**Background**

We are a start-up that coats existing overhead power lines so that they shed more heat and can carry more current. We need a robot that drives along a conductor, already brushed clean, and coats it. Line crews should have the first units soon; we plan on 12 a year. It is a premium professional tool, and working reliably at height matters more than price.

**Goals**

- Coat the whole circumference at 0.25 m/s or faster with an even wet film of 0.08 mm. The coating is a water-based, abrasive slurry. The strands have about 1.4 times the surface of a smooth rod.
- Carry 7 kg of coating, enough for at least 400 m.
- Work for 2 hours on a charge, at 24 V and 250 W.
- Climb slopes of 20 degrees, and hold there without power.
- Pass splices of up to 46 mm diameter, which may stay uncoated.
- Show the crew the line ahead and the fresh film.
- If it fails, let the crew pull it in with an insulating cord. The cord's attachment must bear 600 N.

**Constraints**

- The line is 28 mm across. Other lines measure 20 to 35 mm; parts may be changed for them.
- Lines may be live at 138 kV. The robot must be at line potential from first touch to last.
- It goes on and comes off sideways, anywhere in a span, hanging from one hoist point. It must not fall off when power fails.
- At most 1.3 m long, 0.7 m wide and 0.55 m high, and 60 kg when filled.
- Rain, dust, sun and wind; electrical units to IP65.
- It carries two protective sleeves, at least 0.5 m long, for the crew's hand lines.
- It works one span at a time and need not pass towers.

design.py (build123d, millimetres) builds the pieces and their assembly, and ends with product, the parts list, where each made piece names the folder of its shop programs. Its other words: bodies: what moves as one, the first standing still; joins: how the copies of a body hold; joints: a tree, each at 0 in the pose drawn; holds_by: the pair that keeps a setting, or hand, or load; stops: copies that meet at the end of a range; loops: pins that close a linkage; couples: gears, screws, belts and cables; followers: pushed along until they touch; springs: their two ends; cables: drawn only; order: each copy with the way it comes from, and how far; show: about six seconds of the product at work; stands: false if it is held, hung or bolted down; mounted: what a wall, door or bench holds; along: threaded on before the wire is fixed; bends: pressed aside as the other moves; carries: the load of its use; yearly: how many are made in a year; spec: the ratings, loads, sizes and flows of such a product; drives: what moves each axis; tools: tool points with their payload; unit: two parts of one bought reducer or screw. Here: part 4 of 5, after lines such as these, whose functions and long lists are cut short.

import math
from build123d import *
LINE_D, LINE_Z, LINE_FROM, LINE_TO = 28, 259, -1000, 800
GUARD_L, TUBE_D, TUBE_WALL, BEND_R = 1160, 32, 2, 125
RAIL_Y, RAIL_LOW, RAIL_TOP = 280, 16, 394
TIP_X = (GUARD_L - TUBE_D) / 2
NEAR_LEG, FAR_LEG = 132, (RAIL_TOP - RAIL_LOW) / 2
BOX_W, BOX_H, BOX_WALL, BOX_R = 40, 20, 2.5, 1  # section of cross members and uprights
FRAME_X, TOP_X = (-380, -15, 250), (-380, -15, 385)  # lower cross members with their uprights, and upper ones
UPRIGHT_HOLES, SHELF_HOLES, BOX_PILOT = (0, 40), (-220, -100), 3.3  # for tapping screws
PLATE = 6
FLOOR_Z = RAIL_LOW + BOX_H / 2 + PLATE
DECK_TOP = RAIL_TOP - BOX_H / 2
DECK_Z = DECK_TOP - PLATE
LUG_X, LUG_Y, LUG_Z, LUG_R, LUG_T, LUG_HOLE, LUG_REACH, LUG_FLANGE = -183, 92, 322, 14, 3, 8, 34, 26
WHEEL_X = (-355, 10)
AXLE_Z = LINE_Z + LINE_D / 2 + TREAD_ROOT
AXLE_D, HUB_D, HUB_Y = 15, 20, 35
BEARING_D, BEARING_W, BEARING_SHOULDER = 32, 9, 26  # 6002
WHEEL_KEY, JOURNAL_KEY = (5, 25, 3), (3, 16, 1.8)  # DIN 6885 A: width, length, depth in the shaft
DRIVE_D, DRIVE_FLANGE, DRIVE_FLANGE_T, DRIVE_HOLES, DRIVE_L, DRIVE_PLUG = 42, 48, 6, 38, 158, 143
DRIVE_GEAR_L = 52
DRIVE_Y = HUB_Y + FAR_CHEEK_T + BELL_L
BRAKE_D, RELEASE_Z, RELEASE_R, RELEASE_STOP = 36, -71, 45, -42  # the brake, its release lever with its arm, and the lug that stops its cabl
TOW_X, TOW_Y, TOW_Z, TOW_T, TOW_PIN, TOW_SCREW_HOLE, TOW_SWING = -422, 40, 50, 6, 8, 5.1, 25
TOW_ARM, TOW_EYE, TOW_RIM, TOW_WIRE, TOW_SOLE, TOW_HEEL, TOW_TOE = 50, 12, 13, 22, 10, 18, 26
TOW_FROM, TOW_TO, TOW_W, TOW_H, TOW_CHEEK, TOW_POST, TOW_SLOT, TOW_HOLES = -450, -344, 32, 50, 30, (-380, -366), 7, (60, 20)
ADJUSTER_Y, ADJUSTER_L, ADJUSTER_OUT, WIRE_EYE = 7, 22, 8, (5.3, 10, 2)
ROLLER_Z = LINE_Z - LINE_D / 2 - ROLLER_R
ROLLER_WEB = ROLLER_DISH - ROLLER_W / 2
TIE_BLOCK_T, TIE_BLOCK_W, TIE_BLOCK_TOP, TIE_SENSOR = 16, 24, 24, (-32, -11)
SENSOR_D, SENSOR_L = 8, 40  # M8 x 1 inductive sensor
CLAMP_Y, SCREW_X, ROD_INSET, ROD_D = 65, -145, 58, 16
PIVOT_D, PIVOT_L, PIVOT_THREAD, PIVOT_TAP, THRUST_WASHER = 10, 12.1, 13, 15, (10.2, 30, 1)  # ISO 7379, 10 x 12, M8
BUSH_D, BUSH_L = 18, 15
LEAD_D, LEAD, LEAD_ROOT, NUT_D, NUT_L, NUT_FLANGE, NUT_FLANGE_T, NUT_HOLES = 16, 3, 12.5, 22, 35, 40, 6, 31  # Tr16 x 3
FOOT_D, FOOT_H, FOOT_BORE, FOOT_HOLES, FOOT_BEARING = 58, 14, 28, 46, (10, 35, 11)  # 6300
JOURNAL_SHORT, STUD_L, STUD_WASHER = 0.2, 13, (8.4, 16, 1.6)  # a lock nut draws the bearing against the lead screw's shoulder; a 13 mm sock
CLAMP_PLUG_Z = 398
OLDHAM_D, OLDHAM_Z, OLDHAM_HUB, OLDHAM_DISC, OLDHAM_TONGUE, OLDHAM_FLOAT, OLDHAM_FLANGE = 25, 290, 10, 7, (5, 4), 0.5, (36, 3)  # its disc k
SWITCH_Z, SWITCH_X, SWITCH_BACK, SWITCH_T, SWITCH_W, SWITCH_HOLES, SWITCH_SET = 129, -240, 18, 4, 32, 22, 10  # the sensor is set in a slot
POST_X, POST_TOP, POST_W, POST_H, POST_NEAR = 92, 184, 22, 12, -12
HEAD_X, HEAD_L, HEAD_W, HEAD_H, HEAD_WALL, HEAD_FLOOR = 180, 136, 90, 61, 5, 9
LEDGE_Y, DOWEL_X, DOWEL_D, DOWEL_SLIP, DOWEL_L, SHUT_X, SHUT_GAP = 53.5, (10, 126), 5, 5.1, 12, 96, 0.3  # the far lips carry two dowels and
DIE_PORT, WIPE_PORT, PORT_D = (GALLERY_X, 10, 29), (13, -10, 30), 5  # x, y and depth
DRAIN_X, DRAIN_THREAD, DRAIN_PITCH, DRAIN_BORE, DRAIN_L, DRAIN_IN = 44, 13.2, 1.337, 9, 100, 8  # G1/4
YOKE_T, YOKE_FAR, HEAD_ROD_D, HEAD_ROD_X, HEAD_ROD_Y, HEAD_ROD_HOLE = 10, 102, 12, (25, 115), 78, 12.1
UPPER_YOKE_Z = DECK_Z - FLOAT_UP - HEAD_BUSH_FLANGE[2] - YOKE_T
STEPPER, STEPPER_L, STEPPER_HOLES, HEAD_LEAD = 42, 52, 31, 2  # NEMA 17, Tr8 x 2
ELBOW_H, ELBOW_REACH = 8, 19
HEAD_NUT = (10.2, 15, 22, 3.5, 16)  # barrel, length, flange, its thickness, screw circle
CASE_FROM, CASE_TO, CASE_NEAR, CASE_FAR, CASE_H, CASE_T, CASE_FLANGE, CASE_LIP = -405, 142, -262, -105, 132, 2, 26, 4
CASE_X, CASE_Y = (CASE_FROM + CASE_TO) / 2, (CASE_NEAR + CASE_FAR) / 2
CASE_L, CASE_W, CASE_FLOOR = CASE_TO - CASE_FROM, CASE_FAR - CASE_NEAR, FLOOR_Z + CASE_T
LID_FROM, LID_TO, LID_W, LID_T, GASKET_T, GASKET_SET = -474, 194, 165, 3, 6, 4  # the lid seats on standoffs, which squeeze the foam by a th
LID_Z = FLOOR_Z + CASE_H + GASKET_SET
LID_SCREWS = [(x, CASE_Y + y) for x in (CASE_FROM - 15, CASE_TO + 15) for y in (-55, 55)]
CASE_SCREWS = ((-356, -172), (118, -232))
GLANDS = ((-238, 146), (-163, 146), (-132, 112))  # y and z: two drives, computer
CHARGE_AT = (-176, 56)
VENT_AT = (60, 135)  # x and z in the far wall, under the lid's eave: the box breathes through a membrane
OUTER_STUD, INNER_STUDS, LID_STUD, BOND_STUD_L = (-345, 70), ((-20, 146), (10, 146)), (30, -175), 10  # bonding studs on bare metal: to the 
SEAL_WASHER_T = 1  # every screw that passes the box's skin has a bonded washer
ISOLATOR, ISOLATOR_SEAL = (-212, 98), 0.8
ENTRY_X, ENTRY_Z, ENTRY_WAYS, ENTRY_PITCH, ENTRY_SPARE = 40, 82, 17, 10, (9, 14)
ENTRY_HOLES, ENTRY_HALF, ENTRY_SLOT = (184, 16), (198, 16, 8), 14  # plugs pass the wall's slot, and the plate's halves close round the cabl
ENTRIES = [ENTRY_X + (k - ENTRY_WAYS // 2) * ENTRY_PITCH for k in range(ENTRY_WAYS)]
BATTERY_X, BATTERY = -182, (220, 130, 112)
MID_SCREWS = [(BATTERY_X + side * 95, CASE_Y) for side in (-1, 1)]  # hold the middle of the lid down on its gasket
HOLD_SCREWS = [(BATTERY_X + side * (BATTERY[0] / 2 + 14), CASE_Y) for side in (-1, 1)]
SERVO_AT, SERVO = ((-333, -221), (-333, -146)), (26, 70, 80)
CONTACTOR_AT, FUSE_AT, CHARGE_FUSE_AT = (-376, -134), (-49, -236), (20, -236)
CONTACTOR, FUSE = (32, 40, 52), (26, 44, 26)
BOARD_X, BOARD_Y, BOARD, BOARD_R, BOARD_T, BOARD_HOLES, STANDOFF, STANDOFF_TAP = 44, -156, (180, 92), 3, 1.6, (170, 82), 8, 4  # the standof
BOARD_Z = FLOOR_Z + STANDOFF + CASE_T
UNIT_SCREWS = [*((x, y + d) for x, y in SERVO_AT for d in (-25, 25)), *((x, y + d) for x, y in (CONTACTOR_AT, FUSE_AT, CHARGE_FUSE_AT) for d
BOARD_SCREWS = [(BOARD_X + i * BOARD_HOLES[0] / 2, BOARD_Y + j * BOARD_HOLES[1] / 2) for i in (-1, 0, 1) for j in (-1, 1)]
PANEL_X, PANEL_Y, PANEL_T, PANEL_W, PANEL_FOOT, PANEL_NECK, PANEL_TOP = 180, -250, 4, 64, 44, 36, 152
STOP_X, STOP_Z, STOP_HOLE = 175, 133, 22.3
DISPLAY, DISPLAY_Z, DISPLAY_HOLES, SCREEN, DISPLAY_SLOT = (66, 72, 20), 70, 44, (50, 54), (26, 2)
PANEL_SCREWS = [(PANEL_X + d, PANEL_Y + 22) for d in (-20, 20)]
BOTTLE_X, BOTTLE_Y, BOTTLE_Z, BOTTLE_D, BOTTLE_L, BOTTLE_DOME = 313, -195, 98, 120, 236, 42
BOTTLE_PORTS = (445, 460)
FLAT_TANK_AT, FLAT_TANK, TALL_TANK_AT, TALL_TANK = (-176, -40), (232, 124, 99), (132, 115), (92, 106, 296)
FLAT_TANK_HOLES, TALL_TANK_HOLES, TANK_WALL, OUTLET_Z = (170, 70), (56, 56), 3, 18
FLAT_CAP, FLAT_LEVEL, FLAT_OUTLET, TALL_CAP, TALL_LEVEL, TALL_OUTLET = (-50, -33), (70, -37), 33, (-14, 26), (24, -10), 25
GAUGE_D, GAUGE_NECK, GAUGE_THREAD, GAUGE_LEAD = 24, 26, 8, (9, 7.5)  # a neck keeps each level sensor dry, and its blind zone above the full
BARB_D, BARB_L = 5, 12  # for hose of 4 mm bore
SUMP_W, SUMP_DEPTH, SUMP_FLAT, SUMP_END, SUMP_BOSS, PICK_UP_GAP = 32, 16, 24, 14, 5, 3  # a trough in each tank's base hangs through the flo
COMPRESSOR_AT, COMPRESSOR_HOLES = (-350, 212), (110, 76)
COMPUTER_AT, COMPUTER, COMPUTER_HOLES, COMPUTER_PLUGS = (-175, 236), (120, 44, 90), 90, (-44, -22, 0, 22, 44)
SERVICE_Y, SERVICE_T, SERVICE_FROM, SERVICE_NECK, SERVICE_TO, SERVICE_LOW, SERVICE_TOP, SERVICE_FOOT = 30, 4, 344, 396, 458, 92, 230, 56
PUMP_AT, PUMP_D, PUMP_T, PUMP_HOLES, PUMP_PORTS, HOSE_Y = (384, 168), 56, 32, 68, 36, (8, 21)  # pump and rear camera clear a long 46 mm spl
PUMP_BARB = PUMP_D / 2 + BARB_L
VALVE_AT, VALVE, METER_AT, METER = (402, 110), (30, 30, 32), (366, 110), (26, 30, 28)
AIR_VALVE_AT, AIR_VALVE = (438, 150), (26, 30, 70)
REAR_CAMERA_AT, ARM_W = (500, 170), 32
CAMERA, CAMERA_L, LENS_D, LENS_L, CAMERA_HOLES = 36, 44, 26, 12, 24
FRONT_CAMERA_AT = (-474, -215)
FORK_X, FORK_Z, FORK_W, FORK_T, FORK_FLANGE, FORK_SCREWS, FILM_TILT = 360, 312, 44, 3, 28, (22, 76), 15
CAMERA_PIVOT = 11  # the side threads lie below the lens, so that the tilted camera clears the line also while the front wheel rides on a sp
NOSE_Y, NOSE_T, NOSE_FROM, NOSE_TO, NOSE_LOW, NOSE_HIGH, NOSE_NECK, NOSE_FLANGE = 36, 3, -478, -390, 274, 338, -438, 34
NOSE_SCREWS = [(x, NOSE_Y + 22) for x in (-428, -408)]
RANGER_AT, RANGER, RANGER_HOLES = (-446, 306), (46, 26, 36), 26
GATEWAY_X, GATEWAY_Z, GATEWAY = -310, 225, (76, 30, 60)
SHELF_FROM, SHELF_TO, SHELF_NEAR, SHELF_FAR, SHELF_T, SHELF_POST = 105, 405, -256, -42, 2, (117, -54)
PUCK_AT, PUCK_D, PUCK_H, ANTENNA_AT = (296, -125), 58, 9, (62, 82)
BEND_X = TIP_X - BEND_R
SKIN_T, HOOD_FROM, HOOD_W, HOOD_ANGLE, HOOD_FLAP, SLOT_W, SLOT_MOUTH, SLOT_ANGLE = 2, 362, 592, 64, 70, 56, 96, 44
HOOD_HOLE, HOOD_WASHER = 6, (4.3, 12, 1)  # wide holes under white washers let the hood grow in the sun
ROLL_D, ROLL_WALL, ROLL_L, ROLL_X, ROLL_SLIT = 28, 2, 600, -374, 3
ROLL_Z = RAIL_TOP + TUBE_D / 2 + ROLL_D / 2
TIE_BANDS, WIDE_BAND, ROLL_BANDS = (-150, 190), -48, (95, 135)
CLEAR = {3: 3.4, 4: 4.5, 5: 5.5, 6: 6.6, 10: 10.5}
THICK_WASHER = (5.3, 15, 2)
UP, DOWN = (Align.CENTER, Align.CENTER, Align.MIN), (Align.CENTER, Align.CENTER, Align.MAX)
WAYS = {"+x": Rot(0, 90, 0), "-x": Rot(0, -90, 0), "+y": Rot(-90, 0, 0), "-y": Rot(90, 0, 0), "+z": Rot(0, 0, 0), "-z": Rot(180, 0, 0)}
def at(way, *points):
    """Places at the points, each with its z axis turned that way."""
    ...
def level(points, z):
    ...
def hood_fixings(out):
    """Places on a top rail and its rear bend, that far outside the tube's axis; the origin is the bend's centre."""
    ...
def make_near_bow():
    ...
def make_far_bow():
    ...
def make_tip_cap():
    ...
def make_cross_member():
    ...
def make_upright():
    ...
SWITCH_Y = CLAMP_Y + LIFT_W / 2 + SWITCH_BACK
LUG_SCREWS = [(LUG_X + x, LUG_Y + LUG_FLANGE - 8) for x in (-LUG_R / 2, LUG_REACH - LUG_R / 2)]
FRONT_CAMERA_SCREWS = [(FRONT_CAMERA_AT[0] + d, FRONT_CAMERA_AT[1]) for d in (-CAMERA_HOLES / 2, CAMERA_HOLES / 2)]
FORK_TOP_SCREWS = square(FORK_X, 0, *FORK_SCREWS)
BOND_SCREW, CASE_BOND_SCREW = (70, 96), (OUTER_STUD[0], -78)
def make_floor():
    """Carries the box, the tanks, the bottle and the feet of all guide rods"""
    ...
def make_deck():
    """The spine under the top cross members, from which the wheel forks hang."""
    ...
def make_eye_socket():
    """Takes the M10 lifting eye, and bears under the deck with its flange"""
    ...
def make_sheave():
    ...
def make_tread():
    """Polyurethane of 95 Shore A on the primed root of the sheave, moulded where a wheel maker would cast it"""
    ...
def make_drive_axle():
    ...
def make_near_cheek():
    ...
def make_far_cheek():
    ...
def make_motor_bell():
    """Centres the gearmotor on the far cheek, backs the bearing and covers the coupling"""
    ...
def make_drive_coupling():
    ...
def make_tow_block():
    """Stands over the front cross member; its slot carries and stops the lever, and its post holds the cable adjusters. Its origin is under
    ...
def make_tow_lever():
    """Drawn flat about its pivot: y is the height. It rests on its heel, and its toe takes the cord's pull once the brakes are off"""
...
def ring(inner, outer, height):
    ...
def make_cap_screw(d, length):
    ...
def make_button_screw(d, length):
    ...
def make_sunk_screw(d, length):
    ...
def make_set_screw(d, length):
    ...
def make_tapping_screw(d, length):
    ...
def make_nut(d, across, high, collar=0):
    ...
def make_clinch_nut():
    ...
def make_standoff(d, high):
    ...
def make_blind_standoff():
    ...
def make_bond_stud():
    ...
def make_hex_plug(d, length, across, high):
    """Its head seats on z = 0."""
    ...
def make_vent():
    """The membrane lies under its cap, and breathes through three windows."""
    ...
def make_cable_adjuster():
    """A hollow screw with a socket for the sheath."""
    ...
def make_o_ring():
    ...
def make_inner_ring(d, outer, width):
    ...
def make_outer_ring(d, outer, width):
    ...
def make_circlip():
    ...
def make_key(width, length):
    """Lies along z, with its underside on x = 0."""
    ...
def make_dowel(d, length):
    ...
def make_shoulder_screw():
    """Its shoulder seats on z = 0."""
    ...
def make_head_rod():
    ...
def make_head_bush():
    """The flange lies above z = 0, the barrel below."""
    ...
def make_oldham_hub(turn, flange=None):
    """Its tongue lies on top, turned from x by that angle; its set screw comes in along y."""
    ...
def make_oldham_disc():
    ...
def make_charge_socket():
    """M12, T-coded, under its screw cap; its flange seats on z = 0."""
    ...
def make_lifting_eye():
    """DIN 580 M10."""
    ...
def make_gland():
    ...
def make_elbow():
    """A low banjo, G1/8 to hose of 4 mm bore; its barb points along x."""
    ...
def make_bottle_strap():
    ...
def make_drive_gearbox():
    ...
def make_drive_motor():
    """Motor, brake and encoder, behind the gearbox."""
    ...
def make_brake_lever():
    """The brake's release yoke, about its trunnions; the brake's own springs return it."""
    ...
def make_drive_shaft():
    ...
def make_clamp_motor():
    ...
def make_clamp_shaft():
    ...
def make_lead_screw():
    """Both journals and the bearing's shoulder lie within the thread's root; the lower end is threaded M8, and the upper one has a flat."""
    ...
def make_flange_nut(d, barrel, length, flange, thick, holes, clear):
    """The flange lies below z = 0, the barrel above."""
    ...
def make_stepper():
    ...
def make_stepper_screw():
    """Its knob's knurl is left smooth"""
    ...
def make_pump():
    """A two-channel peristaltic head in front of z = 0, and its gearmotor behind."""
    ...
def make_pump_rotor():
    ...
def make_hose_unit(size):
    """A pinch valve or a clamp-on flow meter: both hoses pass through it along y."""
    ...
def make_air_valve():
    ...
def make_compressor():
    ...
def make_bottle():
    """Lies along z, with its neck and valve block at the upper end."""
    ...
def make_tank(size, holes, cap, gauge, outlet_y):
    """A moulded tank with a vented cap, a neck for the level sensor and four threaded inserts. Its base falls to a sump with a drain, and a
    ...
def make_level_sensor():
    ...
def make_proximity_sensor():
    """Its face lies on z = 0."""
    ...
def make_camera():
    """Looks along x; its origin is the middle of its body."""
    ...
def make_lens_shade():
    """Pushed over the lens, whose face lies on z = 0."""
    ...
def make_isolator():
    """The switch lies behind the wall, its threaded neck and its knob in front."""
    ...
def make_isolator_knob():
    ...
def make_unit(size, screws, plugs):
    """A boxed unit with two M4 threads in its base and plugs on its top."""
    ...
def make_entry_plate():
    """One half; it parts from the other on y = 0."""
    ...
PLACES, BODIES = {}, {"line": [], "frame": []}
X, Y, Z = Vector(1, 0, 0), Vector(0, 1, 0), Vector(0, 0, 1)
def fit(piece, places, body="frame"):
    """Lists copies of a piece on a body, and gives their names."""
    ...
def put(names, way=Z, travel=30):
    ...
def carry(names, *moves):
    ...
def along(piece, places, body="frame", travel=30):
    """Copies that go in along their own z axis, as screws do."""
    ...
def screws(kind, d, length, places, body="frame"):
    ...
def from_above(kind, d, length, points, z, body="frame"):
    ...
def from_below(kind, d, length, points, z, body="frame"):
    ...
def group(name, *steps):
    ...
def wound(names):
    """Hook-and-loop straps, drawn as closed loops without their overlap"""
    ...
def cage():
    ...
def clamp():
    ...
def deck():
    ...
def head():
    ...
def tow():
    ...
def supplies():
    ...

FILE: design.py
def bond_studs(places, t):
    """Studs clinched into a sheet t thick, with the nuts for their leads; the leads' ring terminals are left out"""
    return [put(fit("Bond stud", places), -Plane(places[0]).z_dir, BOND_STUD_L + 2), along("Lock nut M4", [place * Pos(0, 0, t) for place in places], travel=12)]


def sealed_screws(d, length, places, travel=20):
    """Button screws on bonded washers."""
    washer = "Sealing washer" if d == 4 else f"Sealing washer M{d}"
    return [along(washer, places, travel=travel), along(f"Button screw M{d}x{length}", [place * Pos(0, 0, SEAL_WASHER_T) for place in places], travel=travel)]


def box():
    stand = lambda *points: at("+z", *level(points, CASE_FLOOR))
    outside = lambda way, *points: at(way, *((x, CASE_FAR, z) for x, z in points))
    inside = lambda way, *points: at(way, *((x, CASE_FAR - CASE_T, z) for x, z in points))
    entry, charge = Pos(ENTRY_X, CASE_FAR + ENTRY_HALF[2] / 2, ENTRY_Z), at("-x", (CASE_FROM, *CHARGE_AT))
    isolator, stop, display = at("-x", (CASE_FROM, *ISOLATOR)), at("-y", (STOP_X, PANEL_Y, STOP_Z)), Pos(PANEL_X, PANEL_Y, DISPLAY_Z) * WAYS["-y"]
    return [
        group(
            "box",
            {"put": fit("Case", [Pos(CASE_X, CASE_Y, FLOOR_Z)])},
            put(fit("Front wall", stand((CASE_FROM, CASE_Y))) + fit("End wall", [Pos(CASE_TO, CASE_Y, CASE_FLOOR) * Rot(0, 0, 180)]), Z, 140),
            put(fit("Standoff", at("+z", *level(BOARD_SCREWS, FLOOR_Z))), -Z, 12),
            put(fit("Lid standoff", at("+z", *level(LID_SCREWS, FLOOR_Z + CASE_H - CASE_T))), -Z, 8),
            along("Clinch nut", inside("-y", *ENTRY_SCREWS), travel=5),
            *bond_studs(inside("+y", OUTER_STUD), CASE_T),
            *bond_studs(outside("-y", *INNER_STUDS), CASE_T),
            along("Vent", outside("+y", VENT_AT)),
            along("Vent nut", inside("-y", VENT_AT), travel=15),
            along("Gland", at("-x", *((CASE_FROM, y, z) for y, z in GLANDS))),
            along("Charge socket", charge),
            along("Gland nut", at("+x", *((CASE_FROM + CASE_T, y, z) for y, z in (*GLANDS, CHARGE_AT))), travel=15),
            put(fit("Contactor", stand(CONTACTOR_AT)) + fit("Fuse", stand(FUSE_AT)) + fit("Charge fuse", stand(CHARGE_FUSE_AT)), Z, 140),
            put(fit("Isolator", isolator), X, 16),
            along("Isolator seal", isolator, travel=15),
            along("Isolator knob", isolator, travel=15),
            *(put(fit("Entry plate", [entry * WAYS[way]]), Y) for way in ("+y", "-y")),
            *sealed_screws(4, 14, at("+y", *((x, CASE_FAR + ENTRY_HALF[2], z) for x, z in ENTRY_SCREWS))),
            put(fit("Servo drive", stand(*SERVO_AT)), Z, 140),
            *sealed_screws(4, 10, at("-z", *level(UNIT_SCREWS, FLOOR_Z))),
            carry(fit("Control board", [Pos(BOARD_X, BOARD_Y, BOARD_Z)]), 25 * Z, -15 * Y, 120 * Z),
            from_above("Button", 3, 5, BOARD_SCREWS, BOARD_Z + BOARD_T),
        ),
        carry(["@box"], 10 * Z, -250 * Y),
        *sealed_screws(5, 10, stand(*CASE_SCREWS), 150),
        along("Sealing washer M5", stand(*HOLD_SCREWS)),
        put(fit("Battery", stand((BATTERY_X, CASE_Y))), Z, 140),
        group("battery clamp", {"put": fit("Battery clamp", [Pos(BATTERY_X, CASE_Y, CASE_FLOOR + SEAL_WASHER_T)])}, put(fit("Long standoff", at("+z", *level(MID_SCREWS, CASE_FLOOR + BATTERY[2]))), -Z)),
        put(["@battery clamp"], Z, 140),
        *sealed_screws(5, 14, at("+z", *level(HOLD_SCREWS, CASE_FLOOR + SEAL_WASHER_T + CASE_T))),
        group(
            "panel",
            {"put": fit("Button panel", [Pos(PANEL_X, PANEL_Y, FLOOR_Z)])},
            along("Clinch nut", at("+z", *level(PANEL_SCREWS, FLOOR_Z + PANEL_T))),
            put(fit("Display", [display]) + fit("Screen", [display * Pos(0, -1, DISPLAY[2] - 2)]), -Y),
            screws("Button", 3, 8, at("+y", *((PANEL_X, PANEL_Y + PANEL_T, DISPLAY_Z + side * DISPLAY_HOLES / 2) for side in (-1, 1)))),
            put(fit("Stop body", stop) + fit("Stop head", stop, "stop head"), -Y),
            along("Stop nut", at("+y", (STOP_X, PANEL_Y + PANEL_T, STOP_Z))),
            put(fit("Stop contacts", stop), Y),
        ),
        put(["@panel"], -Y, 120),
        from_below("Cap", 4, 12, PANEL_SCREWS, FLOOR_Z - PLATE),
        group(
            "lid",
            {"put": fit("Lid", [Pos(CASE_X, CASE_Y, LID_Z)])},
            *bond_studs(at("-z", (*LID_STUD, LID_Z + LID_T)), LID_T),
            put(fit("Lid gasket", [Pos(CASE_X, CASE_Y, LID_Z - GASKET_T)]), -Z),
        ),
        put(["@lid"]),
        from_above("Button", 4, 8, LID_SCREWS, LID_Z + LID_T),
        *sealed_screws(4, 10, at("+z", *level(MID_SCREWS, LID_Z + LID_T))),
    ]


def fittings():
    ranger, hood = Pos(RANGER_AT[0], NOSE_Y + NOSE_T, RANGER_AT[1]) * WAYS["+y"], Pos(BEND_X, 0, RAIL_TOP - BEND_R)
    upright_face, roll = RAIL_Y - BOX_H / 2, lambda *ys: at("-y", *((ROLL_X, y, ROLL_Z) for y in ys))
    return [
        put(fit("Camera", [Pos(*FRONT_CAMERA_AT, FLOOR_Z + CAMERA / 2) * Rot(0, 0, 180)]), -X, 70),
        from_below("Cap", 4, 12, FRONT_CAMERA_SCREWS, FLOOR_Z - PLATE),
        put(fit("Camera ear", [Pos(FORK_X, 0, FORK_Z) * Rot(0, 0, turn) for turn in (0, 180)]), X, 60),
        from_below("Button", 4, 8, FORK_TOP_SCREWS, DECK_Z - FORK_T),
        put(fit("Camera", [Pos(FORK_X, 0, FORK_Z) * Rot(0, FILM_TILT, 0) * Pos(0, 0, CAMERA_PIVOT)]), X, 70),
        screws("Cap", 5, 10, at("-y", (FORK_X, -CAMERA / 2 - FORK_T, FORK_Z))),
        screws("Cap", 5, 10, at("+y", (FORK_X, CAMERA / 2 + FORK_T, FORK_Z))),
        put(fit("Nose plate", [Pos(NOSE_TO, NOSE_Y, DECK_Z)]), -X, 60),
        from_below("Button", 4, 8, NOSE_SCREWS, DECK_Z - NOSE_T),
        put(fit("Tether lug", [Pos(LUG_X, LUG_Y, LUG_Z)]), Y, 60),
        from_below("Button", 4, 8, LUG_SCREWS, DECK_Z - LUG_T),
        along("Range sensor", [ranger]),
        screws("Button", 4, 10, at("-y", *((RANGER_AT[0] + side * RANGER_HOLES / 2, NOSE_Y, RANGER_AT[1]) for side in (-1, 1)))),
        put(fit("Gateway", at("-y", (GATEWAY_X, upright_face, GATEWAY_Z))), X, 100),
        carry(fit("Tapping screw 4.2x13", at("-y", *((FRAME_X[0], upright_face - 2, RAIL_LOW + FAR_LEG + z) for z in UPRIGHT_HOLES))), -25 * Y, -250 * X),
        along("Round antenna", at("+z", (*PUCK_AT, RAIL_TOP + BOX_H / 2 + SHELF_T))),
        along("Radio antenna", at("+z", (*ANTENNA_AT, DECK_TOP))),
        carry(fit("Thin nut M10", at("-z", (*PUCK_AT, RAIL_TOP + BOX_H / 2))), -35 * Z, -250 * Y),
        carry(fit("Thin nut M10", at("-z", (*ANTENNA_AT, DECK_Z))), -15 * Z, 250 * Y),
        put(fit("Hood", [hood]), (Z + X).normalized(), 60),
        *(along(piece, [hood * Pos(0, y, 0) * place for y in (-RAIL_Y, RAIL_Y)], travel=15)
          for piece, out in (("Hood washer", SKIN_T), ("Tapping screw 3.5x9.5", SKIN_T + HOOD_WASHER[2])) for place in hood_fixings(TUBE_D / 2 + out)),
        put(fit("Cover tube", roll(0))),
        put(fit("Cover tube", at("-y", (ROLL_X, 0, ROLL_Z + ROLL_D)))),
        wound(fit("Wide band", roll(WIDE_BAND))),
        wound(fit("Narrow band", roll(*ROLL_BANDS))),
        wound(fit("Tie band", roll(*TIE_BANDS))),
        put(fit("Conductor", at("+x", (LINE_FROM, 0, LINE_Z)), "line"), -X, LINE_TO + TIP_X),
    ]


ORDER = [*cage(), *clamp(), *deck(), *head(), *tow(), *supplies(), *box(), *fittings()]


def copies(shape, piece):
    return [place * shape for place in PLACES[piece]]


def make_conductor():
    with BuildPart() as line:
        Cylinder(LINE_D / 2, LINE_TO - LINE_FROM, align=UP)
    return line.part


# Cables and hoses
#
# Rails
#   24 V battery, 30 A: battery > fuse > isolator; from there to the contactor and to the control board. Each has its own return.
#   29.2 V charge, 10 A: socket in the front wall > 15 A fuse > battery, whose own board watches cells and thermistor; it fills in 2.5 hours with the lid on.
#   24 V traction, 2 x 10 A peak: contactor > two servo drives. Each drive cable carries three phases, the brake and the encoder.
#   24 V switched, 7 A (F1, 10 A): relay K1 on the board > clamp motor (U5), pump (U6), head stepper (A1), compressor (F3, 5 A; Q4), coating valve and air valve (F6, 0.5 A; Q2, Q3).
#   12 V, 2.5 A (F2, 3 A, ahead of F1; U2): computer, which feeds the three cameras, the gateway and the range sensor.
#   5 V, 1 A (U3) and 3.3 V (U4): display (F7, 0.5 A), encoder of the clamp motor (F8, 0.5 A), gate driver of Q4, controller, CAN.
#   24 V unswitched, 0.2 A (F4, 0.5 A): four inductive sensors, two level sensors and the flow meter, each on its own input.
# The stop button's two contacts (F5, 0.5 A) lie in series with the coils of K1 and of the contactor, and so does the controller's watchdog
# (Q1). When either opens, all drives lose power, the brakes fall in and both valves shut; computer and radio stay on.
# Bonding: the leaves put the cage at line potential. A braid joins the box to the floor and another the lid to the box; battery minus has its stud in the box,
# and the board's ground lies on its six standoffs. Every outside cable is screened, the screen is clamped all round in its gland or in the entry plate, and each
# lead that reaches the board has a suppressor at its socket; signals pass a resistor and a capacitor as well.
# At a splice the controller stops the pump, opens the head fully and backs the clamp off by 10 mm.
# A dead robot is fetched forward, over bare line, by an insulating cord in the tow lever: 50 N lift both brakes, and about 90 N roll it on the level.
# The cables through the glands end in screw terminals, and all others in plugs.
# Every 150 mm the cables and hoses are tied to the floor, the uprights or the deck, and the hoses are clipped on their barbs; the ties are left out


def run(d, finish, *corners, bend=None):
    """A cable through corners (x, y, z), bent at that radius or at four diameters where there is room; a body's name may follow a corner."""
    points, bodies = [Vector(*c[:3]) for c in corners], [c[3] if len(c) > 3 else "frame" for c in corners]
    legs = [b - a for a, b in zip(points, points[1:])]
    ways, last = [leg.normalized() for leg in legs], len(legs) - 1
    room = [leg.length / (1 if k in (0, last) else 2) - 0.5 for k, leg in enumerate(legs)]
    through = [(bodies[0], points[0], ways[0])]
    for k in range(1, len(legs)):
        cut = min((bend or SWEEP * d) * math.tan(math.radians(ways[k - 1].get_angle(ways[k])) / 2), room[k - 1], room[k])
        through += [(bodies[k], points[k] - ways[k - 1] * cut, ways[k - 1]), (bodies[k], points[k] + ways[k] * cut, ways[k])]
    through.append((bodies[-1], points[-1], ways[-1]))
    return {"d": d, "finish": finish, "through": [[body, [round(v, 1) for v in point], [round(v, 3) for v in way]] for body, point, way in through]}


SWEEP, LOW, DROP_Y = 4, FLOOR_Z + 4, -80
BLACK, RED, BLUE, MILKY = "black rubber", "red rubber", "#2a78d0 plastic", "#d8d8d0 plastic"
BOARD_TOP, SOCKET_Y = BOARD_Z + BOARD_T, -129  # a row of sockets behind the entry plate
SERVO_TOP, COMPUTER_TOP, OVER_BATTERY = CASE_FLOOR + SERVO[2] + 4, FLOOR_Z + COMPUTER[2] + 4, 157
POWER_SOCKET, COIL_SOCKET, CAN_SOCKET, COMPUTER_SOCKET = (-34, -172), (-34, -156), (82, -194), (100, -194)
NEAR_WAY, FAR_WAY = CASE_NEAR + 6.5, CASE_FAR - 6.5  # along the walls, so that the battery lifts out between them
BATTERY_TOP, PLUS_X, MINUS_X = CASE_FLOOR + BATTERY[2], POWER_SOCKET[0] + 2, POWER_SOCKET[0] - 2


def from_board(way, *corners, d=4, down=True, drop=DROP_Y):
    """A cable from its socket on the board, out through that way of the entry plate and down to the floor."""
    x, y = ENTRIES[way], SOCKET_Y
    return run(d, BLACK, (x, y, BOARD_TOP), (x, y, ENTRY_Z), (x, drop, ENTRY_Z), *[(x, drop, LOW)] * down, *corners)


def from_computer(plug, *corners, d=4):
    """A cable from that plug of the computer, over to the first corner's x and y, and on."""
    x, y, arch = COMPUTER_AT[0] + COMPUTER_PLUGS[plug], COMPUTER_AT[1], COMPUTER_TOP + 18
    return run(d, BLACK, (x, y, COMPUTER_TOP), (x, y, arch), (*corners[0][:2], arch), *corners)


def wheel_sensor(x):
    """The end of a cable at the sensor of a lower wheel."""
    u, z = x + TIE_SENSOR[0], ROLLER_Z + TIE_SENSOR[1]
    return [(u, -72, z, "beam"), (u, ROLLER_WEB - 2 - SENSOR_L, z, "beam")]


def bowden(side, x, *corners):
    """Wire and sheath from that side of the tow lever to the brake of the wheel at x."""
    y, low, high = TOW_Y + side * ADJUSTER_Y, TOW_Z + TOW_WIRE, AXLE_Z + RELEASE_R
    sheath = [(TOW_POST[1] + ADJUSTER_OUT + 2, y, low), *corners, (x, RELEASE_Y - 90, high), (x, DRIVE_Y + DRIVE_GEAR_L - RELEASE_STOP, high)]
    eye = (TOW_X + WIRE_EYE[1] / 2, TOW_Y + side * (TOW_T + WIRE_EYE[2]) / 2, low, "tow lever")
    wire = [eye, (TOW_POST[0] - 6, y, low), *sheath[1:-1], (x, RELEASE_Y, high, BRAKES[WHEEL_X.index(x)])]
    return [run(1.5, "stainless steel", *wire, bend=BOWDEN_BEND), run(5, BLACK, *sheath, bend=BOWDEN_BEND)]


E = ENTRIES
BRAKES, BOWDEN_BEND, RELEASE_Y = ("front brake", "rear brake"), 25, DRIVE_Y + DRIVE_GEAR_L - RELEASE_Z
STUD_TIP = CASE_FAR - BOND_STUD_L
PLUG_Y, PLUG_Z = DRIVE_Y + DRIVE_PLUG, AXLE_Z - DRIVE_D / 2 - 14
GATEWAY_Y, GATEWAY_LOW, GATEWAY_HIGH = RAIL_Y - BOX_H / 2 - 17, GATEWAY_Z - GATEWAY[2] / 2 - 8, GATEWAY_Z + GATEWAY[2] / 2 + 8
RISER_X = FRAME_X[0] + BOX_W / 2 + 2  # the antenna leads climb the front upright
TALL_GAUGE = (TALL_TANK_AT[0] + TALL_LEVEL[0], TALL_TANK_AT[1] + TALL_LEVEL[1] + GAUGE_LEAD[0] / 2, FLOOR_Z + TALL_TANK[2] + GAUGE_NECK + GAUGE_LEAD[1])
FLAT_GAUGE = (FLAT_TANK_AT[0] + FLAT_LEVEL[0] + GAUGE_LEAD[0] / 2, FLAT_TANK_AT[1] + FLAT_LEVEL[1], FLOOR_Z + FLAT_TANK[2] + GAUGE_NECK + GAUGE_LEAD[1])
UPPER_PORT_Z, LOWER_PORT_Z = LINE_Z + HEAD_H + ELBOW_H, LINE_Z - HEAD_H - ELBOW_H
COAT_END, AIR_END = (HEAD_X + x + ELBOW_REACH for x, _ in PORTS)
BARB_Z, HOSE_Z, AIR_Y = PUMP_AT[1] - PUMP_BARB, FLOOR_Z + OUTLET_Z, SERVICE_Y + SERVICE_T + AIR_VALVE[1] / 2
AIR_X, AIR_TOP = AIR_VALVE_AT[0], AIR_VALVE_AT[1] + AIR_VALVE[2] / 2 + 8
FILM_PLUG, FILM_BEND = ((Pos(FORK_X, 0, FORK_Z) * Rot(0, FILM_TILT, 0) * Pos(-CAMERA_L / 2 - back, 0, CAMERA_PIVOT)).position for back in (10, 22))
FLAT_BARB = (FLAT_TANK_AT[0] + FLAT_TANK[0] / 2 + BARB_L, FLAT_TANK_AT[1] + FLAT_OUTLET)
TALL_BARB = (TALL_TANK_AT[0] + TALL_TANK[0] / 2 + BARB_L, TALL_TANK_AT[1] + TALL_OUTLET)
COAT_X, SHUT_AT, STEPPER_PLUG_Z = HEAD_X + PORTS[0][0], (HEAD_X + SHUT_X, LEDGE_Y), UPPER_YOKE_Z - STEPPER_L + 20
COMPRESSOR_END, CAMERA_Z = (COMPRESSOR_AT[0] + 72, COMPRESSOR_AT[1]), FLOOR_Z + CAMERA / 2

CABLES = [
    # Power, inside the box
    run(5, RED, (-90, FUSE_AT[1], BATTERY_TOP), (-90, FUSE_AT[1], 162), (-56, FUSE_AT[1], 162), (-56, FUSE_AT[1], 64)),  # battery to fuse
    run(5, RED, (-41, -249, 64), (-41, -249, 100), (-76, NEAR_WAY, 132), (-390, NEAR_WAY, 132), (-390, -222, 132), (-390, -222, 116)),  # fuse to isolator
    run(4, RED, (-384, -204, 116), (-384, -204, 132), (-384, -144, 132), (-384, -144, 90)),  # isolator to contactor
    run(4, RED, (-368, -144, 90), (-368, -144, 134), (-333, -199, 134), (-333, -199, SERVO_TOP)),  # contactor to the front drive
    run(4, RED, (-368, -124, 90), (-368, -124, 134), (-333, -124, 134), (-333, -124, SERVO_TOP)),  # contactor to the rear drive
    run(4, BLACK, (-278, -216, BATTERY_TOP), (-278, -216, 160), (-333, -216, 160), (-333, -216, SERVO_TOP)),  # return of the front drive
    run(4, BLACK, (-278, -141, BATTERY_TOP), (-278, -141, 160), (-333, -141, 160), (-333, -141, SERVO_TOP)),  # return of the rear drive
    run(4, RED, (-380, -212, 116), (-380, -212, 139), (-380, NEAR_WAY, 139), (PLUS_X, NEAR_WAY, 139), (PLUS_X, POWER_SOCKET[1], 139), (PLUS_X, POWER_SOCKET[1], BOARD_TOP)),  # supply of the board
    run(4, BLACK, (-90, -141, BATTERY_TOP), (-90, -141, 160), (MINUS_X, POWER_SOCKET[1], 160), (MINUS_X, POWER_SOCKET[1], BOARD_TOP)),  # return of the board
    run(3, BLACK, (-384, -124, 90), (-384, -124, 124), (-362, FAR_WAY, 124), (-56, FAR_WAY, 124), (*COIL_SOCKET, 124), (*COIL_SOCKET, BOARD_TOP)),  # contactor coil, two cores
    run(3, BLACK, (-331, -121, SERVO_TOP), (-331, -121, 131), (-310, FAR_WAY, 131), (-50, FAR_WAY, 131), (*CAN_SOCKET, 131), (*CAN_SOCKET, BOARD_TOP)),  # CAN to the drives
    run(3, BLACK, (-330, -202, SERVO_TOP), (-330, -202, 130), (-330, -127, 130), (-330, -127, SERVO_TOP)),
    run(3, RED, (-80, -222, BATTERY_TOP), (-80, -222, 158), (CHARGE_FUSE_AT[0] - 7, CHARGE_FUSE_AT[1], 158), (CHARGE_FUSE_AT[0] - 7, CHARGE_FUSE_AT[1], 64)),  # battery to the charge fuse
    run(3, RED, (CHARGE_FUSE_AT[0] + 8, -249, 64), (CHARGE_FUSE_AT[0] + 8, -249, 124), (-20, NEAR_WAY - 2, 124), (-366, NEAR_WAY - 2, 124), (-366, -190, 124), (-366, CHARGE_AT[0] - 3, CHARGE_AT[1]), (CASE_FROM + 15, CHARGE_AT[0] - 3, CHARGE_AT[1])),  # fuse to the charge socket
    run(3, BLACK, (-278, -178, BATTERY_TOP), (-278, -178, 158), (-372, -178, 158), (-372, CHARGE_AT[0] + 3, CHARGE_AT[1]), (CASE_FROM + 15, CHARGE_AT[0] + 3, CHARGE_AT[1])),  # return of the charge socket
    # Bonds of the box
    run(4, BLACK, (-80, -130, BATTERY_TOP), (-80, -130, 160), (-48, -136, 148), (INNER_STUDS[0][0], -136, INNER_STUDS[0][1]), (INNER_STUDS[0][0], STUD_TIP, INNER_STUDS[0][1])),  # battery minus
    run(3, "copper", (INNER_STUDS[1][0], STUD_TIP, INNER_STUDS[1][1]), (INNER_STUDS[1][0], -135, INNER_STUDS[1][1]), (115, -135, 146), (115, -165, 146), (*LID_STUD, 146), (*LID_STUD, LID_Z + LID_T - BOND_STUD_L)),  # lid, with slack to lay it aside
    run(3, "copper", (OUTER_STUD[0], CASE_FAR - CASE_T + BOND_STUD_L, OUTER_STUD[1]), (*CASE_BOND_SCREW, OUTER_STUD[1]), (*CASE_BOND_SCREW, FLOOR_Z + 2.2)),  # floor
    # Through the glands, in loops ahead of the box, and round behind the tow block
    run(8, BLACK, (-333, -238, SERVO_TOP), (-333, *GLANDS[0]), (-462, *GLANDS[0]), (-502, -222, 110), (-476, -140, 84), (-424, -60, 38), (-338, 4, 38), (-338, 96, 38), (-424, 140, 38), (-424, PLUG_Y, 38), (-424, PLUG_Y, 140), (WHEEL_X[0], PLUG_Y, 140), (WHEEL_X[0], PLUG_Y, PLUG_Z)),  # front drive
    run(8, BLACK, (-333, -163, SERVO_TOP), (-333, *GLANDS[1]), (-475, *GLANDS[1]), (-510, -150, 84), (-470, -90, 46), (-440, -30, 46), (-324, -10, 46), (-324, 156, 46), (-70, 156, 46), (WHEEL_X[1], PLUG_Y, 46), (WHEEL_X[1], PLUG_Y, PLUG_Z)),  # rear drive
    from_computer(1, (-197, 180, LOW), (-197, 148, LOW), (-317, 148, LOW), (-317, -14, LOW), (-398, -76, LOW), (-440, -100, 84), (-460, *GLANDS[2]), (-356, *GLANDS[2]), (-356, FAR_WAY, OVER_BATTERY), (-48, FAR_WAY, OVER_BATTERY),
                  (*COMPUTER_SOCKET, OVER_BATTERY), (*COMPUTER_SOCKET, BOARD_TOP), d=5),  # 12 V and CAN to the computer
    # From the computer
    from_computer(0, (GATEWAY_X + 10, GATEWAY_Y, GATEWAY_LOW), d=5),  # gateway
    from_computer(2, (-175, 192, LOW), (-175, 163, LOW), (-331, 163, LOW), (-331, -2, LOW), (-416, -66, LOW), (-416, -180, LOW), (-416, FRONT_CAMERA_AT[1], CAMERA_Z), (FRONT_CAMERA_AT[0] + CAMERA_L / 2 + 10, FRONT_CAMERA_AT[1], CAMERA_Z)),  # front camera
    from_computer(3, (-104, 258, LOW), (262, 258, LOW), (262, 262, 368), (FILM_BEND.X, 220, 368), (FILM_BEND.X, 0, 368), tuple(FILM_BEND), tuple(FILM_PLUG)),  # film camera
    from_computer(4, (-96, 238, LOW), (390, 238, LOW), (448, 220, 42), (448, -46, 42), (448, -46, REAR_CAMERA_AT[1]), (448, SERVICE_Y - CAMERA / 2, REAR_CAMERA_AT[1]), (REAR_CAMERA_AT[0] - CAMERA_L / 2 - 10, SERVICE_Y - CAMERA / 2, REAR_CAMERA_AT[1])),  # rear camera
    # From the gateway
    run(4, BLACK, (GATEWAY_X - 20, GATEWAY_Y, GATEWAY_LOW), (GATEWAY_X - 20, GATEWAY_Y, 165), (-412, GATEWAY_Y, 165), (-412, GATEWAY_Y, RANGER_AT[1]), (RANGER_AT[0], 130, RANGER_AT[1]), (RANGER_AT[0], 100, RANGER_AT[1]), (RANGER_AT[0], NOSE_Y + NOSE_T + RANGER[1] + 8, RANGER_AT[1])),  # range sensor
    run(3, BLACK, (GATEWAY_X + 25, GATEWAY_Y, GATEWAY_HIGH), (GATEWAY_X + 25, GATEWAY_Y, GATEWAY_HIGH + 14), (RISER_X + 4, GATEWAY_Y, GATEWAY_HIGH + 14), (RISER_X + 4, GATEWAY_Y, 370), (ANTENNA_AT[0], GATEWAY_Y, 370), (*ANTENNA_AT, 354), (*ANTENNA_AT, DECK_TOP - 14)),  # radio antenna
    run(3, BLACK, (GATEWAY_X + 10, GATEWAY_Y, GATEWAY_HIGH), (GATEWAY_X + 10, GATEWAY_Y, GATEWAY_HIGH + 10), (RISER_X, GATEWAY_Y, GATEWAY_HIGH + 10), (RISER_X, GATEWAY_Y, 374), (100, GATEWAY_Y, 374), (100, PUCK_AT[1], 374), (*PUCK_AT, 374), (*PUCK_AT, RAIL_TOP + BOX_H / 2 + SHELF_T - 10)),  # round antenna
    # Through the entry plate
    from_board(0, (E[0], 26, LOW), (-305, 26, LOW), (-305, -20, LOW), (-384, -82, LOW), (-420, -72, 90), (-440, -72, 150), *wheel_sensor(WHEEL_X[0])),
    from_board(1, (E[1], DROP_Y, FLAT_GAUGE[2]), FLAT_GAUGE, down=False),  # level in the flat tank
    from_board(2, (E[2], 204, LOW), (-225, 204, LOW), (-252, COMPRESSOR_END[1], FLOOR_Z + 22), (*COMPRESSOR_END, FLOOR_Z + 22), d=5),
    from_board(3, (E[3], 141, LOW), (SWITCH_X, 141, LOW), (SWITCH_X, 141, SWITCH_Z), (SWITCH_X, SWITCH_Y - SWITCH_BACK + 2 + SENSOR_L, SWITCH_Z)),  # clamp shut

    from_board(4, (E[4], 260, LOW), (E[4], 260, 366), (SCREW_X, 250, 366), (SCREW_X, 170, CLAMP_PLUG_Z), (SCREW_X, CLAMP_Y + 28, CLAMP_PLUG_Z), d=5),  # clamp motor and its encoder
    from_board(5, (E[5], DROP_Y, 115), (-62, -78, 140), *wheel_sensor(WHEEL_X[1]), down=False),
    from_board(6, (E[6], 174, LOW), (TALL_GAUGE[0], 174, LOW), (TALL_GAUGE[0], 174, TALL_GAUGE[2]), TALL_GAUGE),  # level in the tall tank
    from_board(7, (E[7], 245, LOW), (SHUT_AT[0], 245, LOW), (SHUT_AT[0], 256, 290), (SHUT_AT[0], 200, 290), (SHUT_AT[0], 150, 318, "upper half"), (*SHUT_AT, 318, "upper half"), (*SHUT_AT, LINE_Z + SHUT_GAP + SENSOR_L, "upper half")),  # head shut
    from_board(8, (E[8], 252, LOW), (FRAME_X[2], 252, LOW), (FRAME_X[2], 260, 290), (FRAME_X[2], 200, 290), (FRAME_X[2], 150, STEPPER_PLUG_Z, "upper half"), (FRAME_X[2], HEAD_ROD_Y + STEPPER / 2 + 6, STEPPER_PLUG_Z, "upper half")),  # head motor
    from_board(10, (E[10], 56, LOW), (322, 56, LOW), (322, 100, LOW), (AIR_X - 30, 100, 40), (AIR_X, 100, AIR_VALVE_AT[1] + 15), (AIR_X, SERVICE_Y + SERVICE_T + AIR_VALVE[1] + 8, AIR_VALVE_AT[1] + 15)),  # air valve
    from_board(11, (E[11], 50, LOW), (330, 50, LOW), (330, 142, LOW), (PUMP_AT[0], 142, LOW), (PUMP_AT[0], 142, PUMP_AT[1]), (PUMP_AT[0], SERVICE_Y + 92, PUMP_AT[1])),  # pump
    from_board(12, (VALVE_AT[0] - 4, -70, LOW), (VALVE_AT[0], -70, VALVE_AT[1]), (VALVE_AT[0], SERVICE_Y - VALVE[1] - 8, VALVE_AT[1]), drop=-70),  # coating valve
    from_board(13, (METER_AT[0], DROP_Y, LOW), (METER_AT[0], DROP_Y, METER_AT[1]), (METER_AT[0], SERVICE_Y - METER[1] - 8, METER_AT[1])),  # flow meter
    from_board(15, (E[15], DROP_Y, STOP_Z), (STOP_X + 5, DROP_Y, STOP_Z), (STOP_X + 5, PANEL_Y + 47, STOP_Z), down=False),  # stop button
    from_board(16, (PANEL_X - 16, DROP_Y, DISPLAY_Z), (PANEL_X - 16, PANEL_Y + 10, DISPLAY_Z), down=False),  # display
    run(3, "copper", (POST_X - 2, 5.5, POST_TOP + 3, "beam"), (POST_X - 2, 5.5, POST_TOP + 16, "beam"), (74, 18, POST_TOP + 16, "beam"), (74, 22, 150, "beam"), (110, 22, 110), (BOND_SCREW[0], 70, 70), (*BOND_SCREW, 60), (*BOND_SCREW, FLOOR_Z + 2.2)),  # bonding braid
    # Brake release
    *bowden(1, WHEEL_X[0], (-332, TOW_Y + ADJUSTER_Y, TOW_Z + TOW_WIRE), (-324, 118, 110), (-324, 118, 300)),
    *bowden(-1, WHEEL_X[1], (-323, TOW_Y - ADJUSTER_Y, TOW_Z + TOW_WIRE), (-323, 152, 62), (-24, 152, 62), (-24, 118, 140), (-24, 118, 300)),
    # Coating, in 6 x 4 hose: each tank feeds one channel of the pump, and each channel one half of the die
    run(6, MILKY, (*FLAT_BARB, HOSE_Z), (120, FLAT_BARB[1], HOSE_Z), (170, 47, 44), (322, 47, 44), (338, HOSE_Y[0], HOSE_Z), (VALVE_AT[0], HOSE_Y[0], HOSE_Z), (VALVE_AT[0], HOSE_Y[0], BARB_Z)),
    run(6, MILKY, (*TALL_BARB, HOSE_Z), (VALVE_AT[0], TALL_BARB[1], HOSE_Z), (VALVE_AT[0], HOSE_Y[1], HOSE_Z), (VALVE_AT[0], HOSE_Y[1], BARB_Z)),
    run(6, MILKY, (METER_AT[0], HOSE_Y[0], BARB_Z), (METER_AT[0], HOSE_Y[0], 70), (322, HOSE_Y[0], 70), (328, DIE_PORT[1], LOWER_PORT_Z, "lower half"), (COAT_END, DIE_PORT[1], LOWER_PORT_Z, "lower half")),
    run(6, MILKY, (METER_AT[0], HOSE_Y[1], BARB_Z), (METER_AT[0], HOSE_Y[1], 62), (322, HOSE_Y[1], 62), (322, 56, 110), (322, 110, 240), (322, 49, UPPER_PORT_Z, "upper half"), (COAT_X, 49, UPPER_PORT_Z, "upper half"), (COAT_X, ELBOW_REACH - DIE_PORT[1], UPPER_PORT_Z, "upper half")),
    # Air: compressor, bottle, valve, both halves of the wipe
    run(6, BLUE, (*COMPRESSOR_END, FLOOR_Z + 50), (-254, COMPRESSOR_END[1], FLOOR_Z + 50), (-230, 170, FLOOR_Z + 50), (50, 170, FLOOR_Z + 50), (50, 120, 56), (50, -88, 56), (150, -88, 44), (BOTTLE_PORTS[0], -88, 48), (BOTTLE_PORTS[0], -125, BOTTLE_Z), (BOTTLE_PORTS[0], BOTTLE_Y + 20, BOTTLE_Z)),
    run(6, BLUE, (BOTTLE_PORTS[1], BOTTLE_Y + 20, BOTTLE_Z), (BOTTLE_PORTS[1], -120, BOTTLE_Z), (AIR_X, -10, 66), (AIR_X, AIR_Y, 66), (AIR_X, AIR_Y, AIR_VALVE_AT[1] - AIR_VALVE[2] / 2 - 8)),
    run(6, BLUE, (AIR_X + 6.5, AIR_Y, AIR_TOP), (AIR_X + 6.5, AIR_Y, 260), (380, 100, 290), (329, 56, UPPER_PORT_Z, "upper half"), (329, -WIPE_PORT[1], UPPER_PORT_Z, "upper half"), (AIR_END, -WIPE_PORT[1], UPPER_PORT_Z, "upper half")),
    run(6, BLUE, (AIR_X - 6.5, AIR_Y, AIR_TOP), (AIR_X - 6.5, AIR_Y, 236), (334, 110, 236), (334, 110, 116), (334, 58, 116), (334, 58, LOWER_PORT_Z, "lower half"), (334, WIPE_PORT[1], LOWER_PORT_Z, "lower half"), (AIR_END, WIPE_PORT[1], LOWER_PORT_Z, "lower half")),
]


if __name__ == "__main__":
    assembly = Compound(children=[
        *copies(make_far_bow(), "Far bow"),  # Far bow
        *copies(make_cross_member(), "Cross member"),  # Cross member
        *copies(make_near_bow(), "Near bow"),  # Near bow
        *copies(make_upright(), "Upright"),  # Upright
        *copies(make_tip_cap(), "Tip cap"),  # Tip cap
        *copies(make_floor(), "Floor"),  # Floor
        *copies(make_button_screw(5, 8), "Button screw M5x8"),  # Button screw M5x8
        *copies(make_screw_foot(), "Screw foot"),  # Screw foot
        *copies(make_inner_ring(*FOOT_BEARING), "Inner ring 6300"),  # Inner ring 6300
        *copies(make_outer_ring(*FOOT_BEARING), "Outer ring 6300"),  # Outer ring 6300
        *copies(make_lower_wheel(), "Lower wheel"),  # Lower wheel
        *copies(make_inner_ring(AXLE_D, BEARING_D, BEARING_W), "Inner ring 6002"),  # Inner ring 6002
        *copies(make_outer_ring(AXLE_D, BEARING_D, BEARING_W), "Outer ring 6002"),  # Outer ring 6002
        *copies(make_stub_axle(), "Stub axle"),  # Stub axle
        *copies(make_circlip(), "Circlip"),  # Circlip
        *copies(make_tie_block(), "Tie block"),  # Tie block
        *copies(make_proximity_sensor(), "Proximity sensor"),  # Proximity sensor
        *copies(make_nut(8, 13, 4), "Sensor nut"),  # Sensor nut
        *copies(make_beam(), "Beam"),  # Beam
        *copies(ring(10.5, 20, 2), "Washer M10"),  # Washer M10
        *copies(make_nut(10, 16, 8.4, 3), "Lock nut M10"),  # Lock nut M10
        *copies(make_tie_rod(), "Tie rod"),  # Tie rod
        *copies(make_set_screw(5, 6), "Set screw M5x6"),  # Set screw M5x6
        *copies(make_set_screw(5, 10), "Set screw M5x10"),  # Set screw M5x10
        *copies(make_guide_block(), "Guide block"),  # Guide block
        *copies(ring(ROD_D, BUSH_D, BUSH_L), "Wrapped bush"),  # Wrapped bush
        *copies(ring(*THRUST_WASHER), "Thrust washer"),  # Thrust washer
        *copies(make_shoulder_screw(), "Shoulder screw"),  # Shoulder screw
        *copies(make_clamp_spring(), "Clamp spring"),  # Clamp spring
        *copies(make_stiff_spring(), "Stiff spring"),  # Stiff spring
        *copies(make_stop_sleeve(), "Stop sleeve"),  # Stop sleeve
        *copies(make_lift_bar(), "Lift bar"),  # Lift bar
        *copies(ring(6.4, 18, 1.6), "Large washer M6"),  # Large washer M6
        *copies(make_cap_screw(6, 100), "Cap screw M6x100"),  # Cap screw M6x100
        *copies(make_lead_screw(), "Lead screw"),  # Lead screw
        *copies(make_flange_nut(LEAD_D, NUT_D, NUT_L, NUT_FLANGE, NUT_FLANGE_T, NUT_HOLES, CLEAR[4]), "Lead nut"),  # Lead nut
        *copies(make_cap_screw(4, 16), "Cap screw M4x16"),  # Cap screw M4x16
        *copies(ring(*STUD_WASHER), "Washer M8"),  # Washer M8
        *copies(make_nut(8, 13, 6.8, 2.4), "Lock nut M8"),  # Lock nut M8
        *copies(ring(*THICK_WASHER), "Large washer M5"),  # Large washer M5
        *copies(make_button_screw(5, 10), "Button screw M5x10"),  # Button screw M5x10
        *copies(make_cap_screw(4, 12), "Cap screw M4x12"),  # Cap screw M4x12
        *copies(make_sheave(), "Sheave"),  # Sheave
        *copies(make_tread(), "Tread"),  # Tread
        *copies(make_near_cheek(), "Near cheek"),  # Near cheek
        *copies(make_far_cheek(), "Far cheek"),  # Far cheek
        *copies(make_drive_axle(), "Drive axle"),  # Drive axle
        *copies(make_key(*WHEEL_KEY[:2]), "Wheel key"),  # Wheel key
        *copies(make_key(*JOURNAL_KEY[:2]), "Journal key"),  # Journal key
        *copies(make_drive_coupling(), "Drive coupling"),  # Drive coupling
        *copies(make_set_screw(4, 5), "Set screw M4x5"),  # Set screw M4x5
        *copies(make_motor_bell(), "Motor bell"),  # Motor bell
        *copies(make_drive_gearbox(), "Drive gearbox"),  # Drive gearbox
        *copies(make_drive_motor(), "Drive motor"),  # Drive motor
        *copies(make_brake_lever(), "Brake lever"),  # Brake lever
        *copies(make_drive_shaft(), "Drive shaft"),  # Drive shaft
        *copies(make_cap_screw(4, 55), "Cap screw M4x55"),  # Cap screw M4x55
        *copies(make_deck(), "Deck"),  # Deck
        *copies(make_landing_leaf(), "Landing leaf"),  # Landing leaf
        *copies(make_sunk_screw(6, 20), "Countersunk screw M6x20"),  # Countersunk screw M6x20
        *copies(ring(5.3, 12, BOX_H), "Spacer"),  # Spacer
        *copies(make_antenna_shelf(), "Antenna shelf"),  # Antenna shelf
        *copies(make_button_screw(5, 30), "Button screw M5x30"),  # Button screw M5x30
        *copies(make_tapping_screw(4.2, 13), "Tapping screw 4.2x13"),  # Tapping screw 4.2x13
        *copies(make_end_collar(), "End collar"),  # End collar
        *copies(make_clamp_rod(), "Clamp rod"),  # Clamp rod
        *copies(ring(6.6, 22, 2), "Rod washer"),  # Rod washer
        *copies(make_button_screw(6, 16), "Button screw M6x16"),  # Button screw M6x16
        *copies(make_stirrup(), "Stirrup"),  # Stirrup
        *copies(make_clamp_motor(), "Clamp motor"),  # Clamp motor
        *copies(make_clamp_shaft(), "Clamp shaft"),  # Clamp shaft
        *copies(make_cap_screw(3, 8), "Cap screw M3x8"),  # Cap screw M3x8
        *copies(make_oldham_hub(0, OLDHAM_FLANGE), "Clamp coupling"),  # Clamp coupling
        *copies(make_oldham_disc(), "Coupling disc"),  # Coupling disc
        *copies(make_oldham_hub(90), "Motor hub"),  # Motor hub
        *copies(make_button_screw(4, 8), "Button screw M4x8"),  # Button screw M4x8
        *copies(make_motor_cap(), "Motor cap"),  # Motor cap
        *copies(make_eye_socket(), "Eye socket"),  # Eye socket
        *copies(make_lifting_eye(), "Lifting eye"),  # Lifting eye
        *copies(make_contact_post(), "Contact post"),  # Contact post
        *copies(make_contact_leaf(), "Contact leaf"),  # Contact leaf
        *copies(make_button_screw(4, 10), "Button screw M4x10"),  # Button screw M4x10
        *copies(make_cap_screw(4, 20), "Cap screw M4x20"),  # Cap screw M4x20
        *copies(make_die_half(), "Die half"),  # Die half
        *copies(make_wipe_half(), "Wipe half"),  # Wipe half
        *copies(make_die_lip(), "Die lip"),  # Die lip
        *copies(make_lip_plate(), "Lip plate"),  # Lip plate
        *copies(make_cap_screw(4, 50), "Cap screw M4x50"),  # Cap screw M4x50
        *copies(make_o_ring(), "O-ring"),  # O-ring
        *copies(make_upper_half(), "Upper half"),  # Upper half
        *copies(make_die_seal(), "Die seal"),  # Die seal
        *copies(make_pad(), "Pad"),  # Pad
        *copies(make_guide_roller(), "Guide roller"),  # Guide roller
        *copies(make_roller_pin(), "Roller pin"),  # Roller pin
        *copies(make_nut(6, 10, 5.2, 1.8), "Lock nut M6"),  # Lock nut M6
        *copies(make_elbow(), "Elbow"),  # Elbow
        *copies(make_proximity_sensor(), "Head sensor"),  # Head sensor
        *copies(make_lower_half(), "Lower half"),  # Lower half
        *copies(make_dowel(DOWEL_D, DOWEL_L), "Dowel"),  # Dowel
        *copies(ring(DRAIN_BORE, DRAIN_THREAD, DRAIN_L), "Drain pipe"),  # Drain pipe
        *copies(make_lower_yoke(), "Lower yoke"),  # Lower yoke
        *copies(make_head_bush(), "Head bush"),  # Head bush
        *copies(make_cap_screw(4, 10), "Cap screw M4x10"),  # Cap screw M4x10
        *copies(make_head_post(), "Head post"),  # Head post
        *copies(make_cap_screw(5, 80), "Cap screw M5x80"),  # Cap screw M5x80
        *copies(make_upper_yoke(), "Upper yoke"),  # Upper yoke
        *copies(make_head_leg(), "Head leg"),  # Head leg
        *copies(make_upper_post(), "Upper post"),  # Upper post
        *copies(make_sunk_screw(5, 35), "Countersunk screw M5x35"),  # Countersunk screw M5x35
        *copies(make_button_screw(4, 14), "Button screw M4x14"),  # Button screw M4x14
        *copies(make_head_rod(), "Head rod"),  # Head rod
        *copies(make_head_spring(), "Head spring"),  # Head spring
        *copies(make_spring_seat(), "Spring seat"),  # Spring seat
        *copies(make_stepper(), "Head motor"),  # Head motor
        *copies(make_stepper_screw(), "Head screw"),  # Head screw
        *copies(make_sunk_screw(3, 16), "Countersunk screw M3x16"),  # Countersunk screw M3x16
        *copies(make_flange_nut(8, *HEAD_NUT, CLEAR[3]), "Head nut"),  # Head nut
        *copies(make_cap_screw(3, 12), "Cap screw M3x12"),  # Cap screw M3x12
        *copies(make_head_stop(), "Head stop"),  # Head stop
        *copies(make_foot_bar(), "Foot bar"),  # Foot bar
        *copies(make_cap_screw(5, 16), "Cap screw M5x16"),  # Cap screw M5x16
        *copies(make_drip_cup(), "Drip cup"),  # Drip cup
        *copies(make_tow_block(), "Tow block"),  # Tow block
        *copies(make_tow_lever(), "Tow lever"),  # Tow lever
        *copies(make_dowel(TOW_PIN, TOW_W), "Tow pin"),  # Tow pin
        *copies(ring(*WIRE_EYE), "Wire eye"),  # Wire eye
        *copies(make_cap_screw(5, 20), "Cap screw M5x20"),  # Cap screw M5x20
        *copies(make_nut(5, 8, 4.7, 1.5), "Lock nut M5"),  # Lock nut M5
        *copies(make_nut(6, 10, 3), "Thin nut M6"),  # Thin nut M6
        *copies(make_cable_adjuster(), "Cable adjuster"),  # Cable adjuster
        *copies(make_switch_bracket(), "Switch bracket"),  # Switch bracket
        *copies(make_tank(FLAT_TANK, FLAT_TANK_HOLES, FLAT_CAP, FLAT_LEVEL, FLAT_OUTLET), "Flat tank"),  # Flat tank
        *copies(make_level_sensor(), "Level sensor"),  # Level sensor
        *copies(make_tank(TALL_TANK, TALL_TANK_HOLES, TALL_CAP, TALL_LEVEL, TALL_OUTLET), "Tall tank"),  # Tall tank
        *copies(make_button_screw(4, 6), "Button screw M4x6"),  # Button screw M4x6
        *copies(make_button_screw(5, 14), "Button screw M5x14"),  # Button screw M5x14
        *copies(make_hex_plug(DRAIN_THREAD, SUMP_BOSS + TANK_WALL, 17, 4), "Drain plug"),  # Drain plug
        *copies(make_compressor(), "Compressor"),  # Compressor
        *copies(make_apron(), "Apron"),  # Apron
        *copies(make_service_plate(), "Service plate"),  # Service plate
        *copies(make_pump(), "Pump"),  # Pump
        *copies(make_pump_rotor(), "Pump rotor"),  # Pump rotor
        *copies(make_hose_unit(VALVE), "Coating valve"),  # Coating valve
        *copies(make_hose_unit(METER), "Flow meter"),  # Flow meter
        *copies(make_camera(), "Camera"),  # Camera
        *copies(make_lens_shade(), "Lens shade"),  # Lens shade
        *copies(make_air_valve(), "Air valve"),  # Air valve
        *copies(make_cradle(), "Cradle"),  # Cradle
        *copies(make_saddle(), "Saddle"),  # Saddle
        *copies(make_bottle(), "Air bottle"),  # Air bottle
        *copies(make_bottle_strap(), "Bottle strap"),  # Bottle strap
        *copies(make_case(), "Case"),  # Case
        *copies(make_front_wall(), "Front wall"),  # Front wall
        *copies(make_end_wall(), "End wall"),  # End wall
        *copies(make_blind_standoff(), "Standoff"),  # Standoff
        *copies(make_standoff(4, GASKET_SET), "Lid standoff"),  # Lid standoff
        *copies(make_clinch_nut(), "Clinch nut"),  # Clinch nut
        *copies(make_bond_stud(), "Bond stud"),  # Bond stud
        *copies(make_nut(4, 7, 3.2, 1.8), "Lock nut M4"),  # Lock nut M4
        *copies(make_vent(), "Vent"),  # Vent
        *copies(make_nut(12, 15, 3), "Vent nut"),  # Vent nut
        *copies(make_gland(), "Gland"),  # Gland
        *copies(make_charge_socket(), "Charge socket"),  # Charge socket
        *copies(make_nut(16, 20, 4), "Gland nut"),  # Gland nut
        *copies(make_unit(CONTACTOR, [(0, -12), (0, 12)], [(x, y) for x in (-8, 8) for y in (-10, 10)]), "Contactor"),  # Contactor
        *copies(make_unit(FUSE, [(0, -12), (0, 12)], [(8, -13), (-7, 0)]), "Fuse"),  # Fuse
        *copies(make_unit(FUSE, [(0, -12), (0, 12)], [(8, -13), (-7, 0)]), "Charge fuse"),  # Charge fuse
        *copies(make_isolator(), "Isolator"),  # Isolator
        *copies(ring(22, 41, 1), "Isolator seal"),  # Isolator seal
        *copies(make_isolator_knob(), "Isolator knob"),  # Isolator knob
        *copies(make_entry_plate(), "Entry plate"),  # Entry plate
        *copies(make_button_screw(4, 12), "Button screw M4x12"),  # Button screw M4x12
        *copies(make_unit(SERVO, [(0, -25), (0, 25)], [(0, -17), (0, 5), (0, 22)]), "Servo drive"),  # Servo drive
        *copies(make_unit(COMPUTER, [(side * COMPUTER_HOLES / 2, 0) for side in (-1, 1)], [(x, 0) for x in COMPUTER_PLUGS]), "Computer"),  # Computer
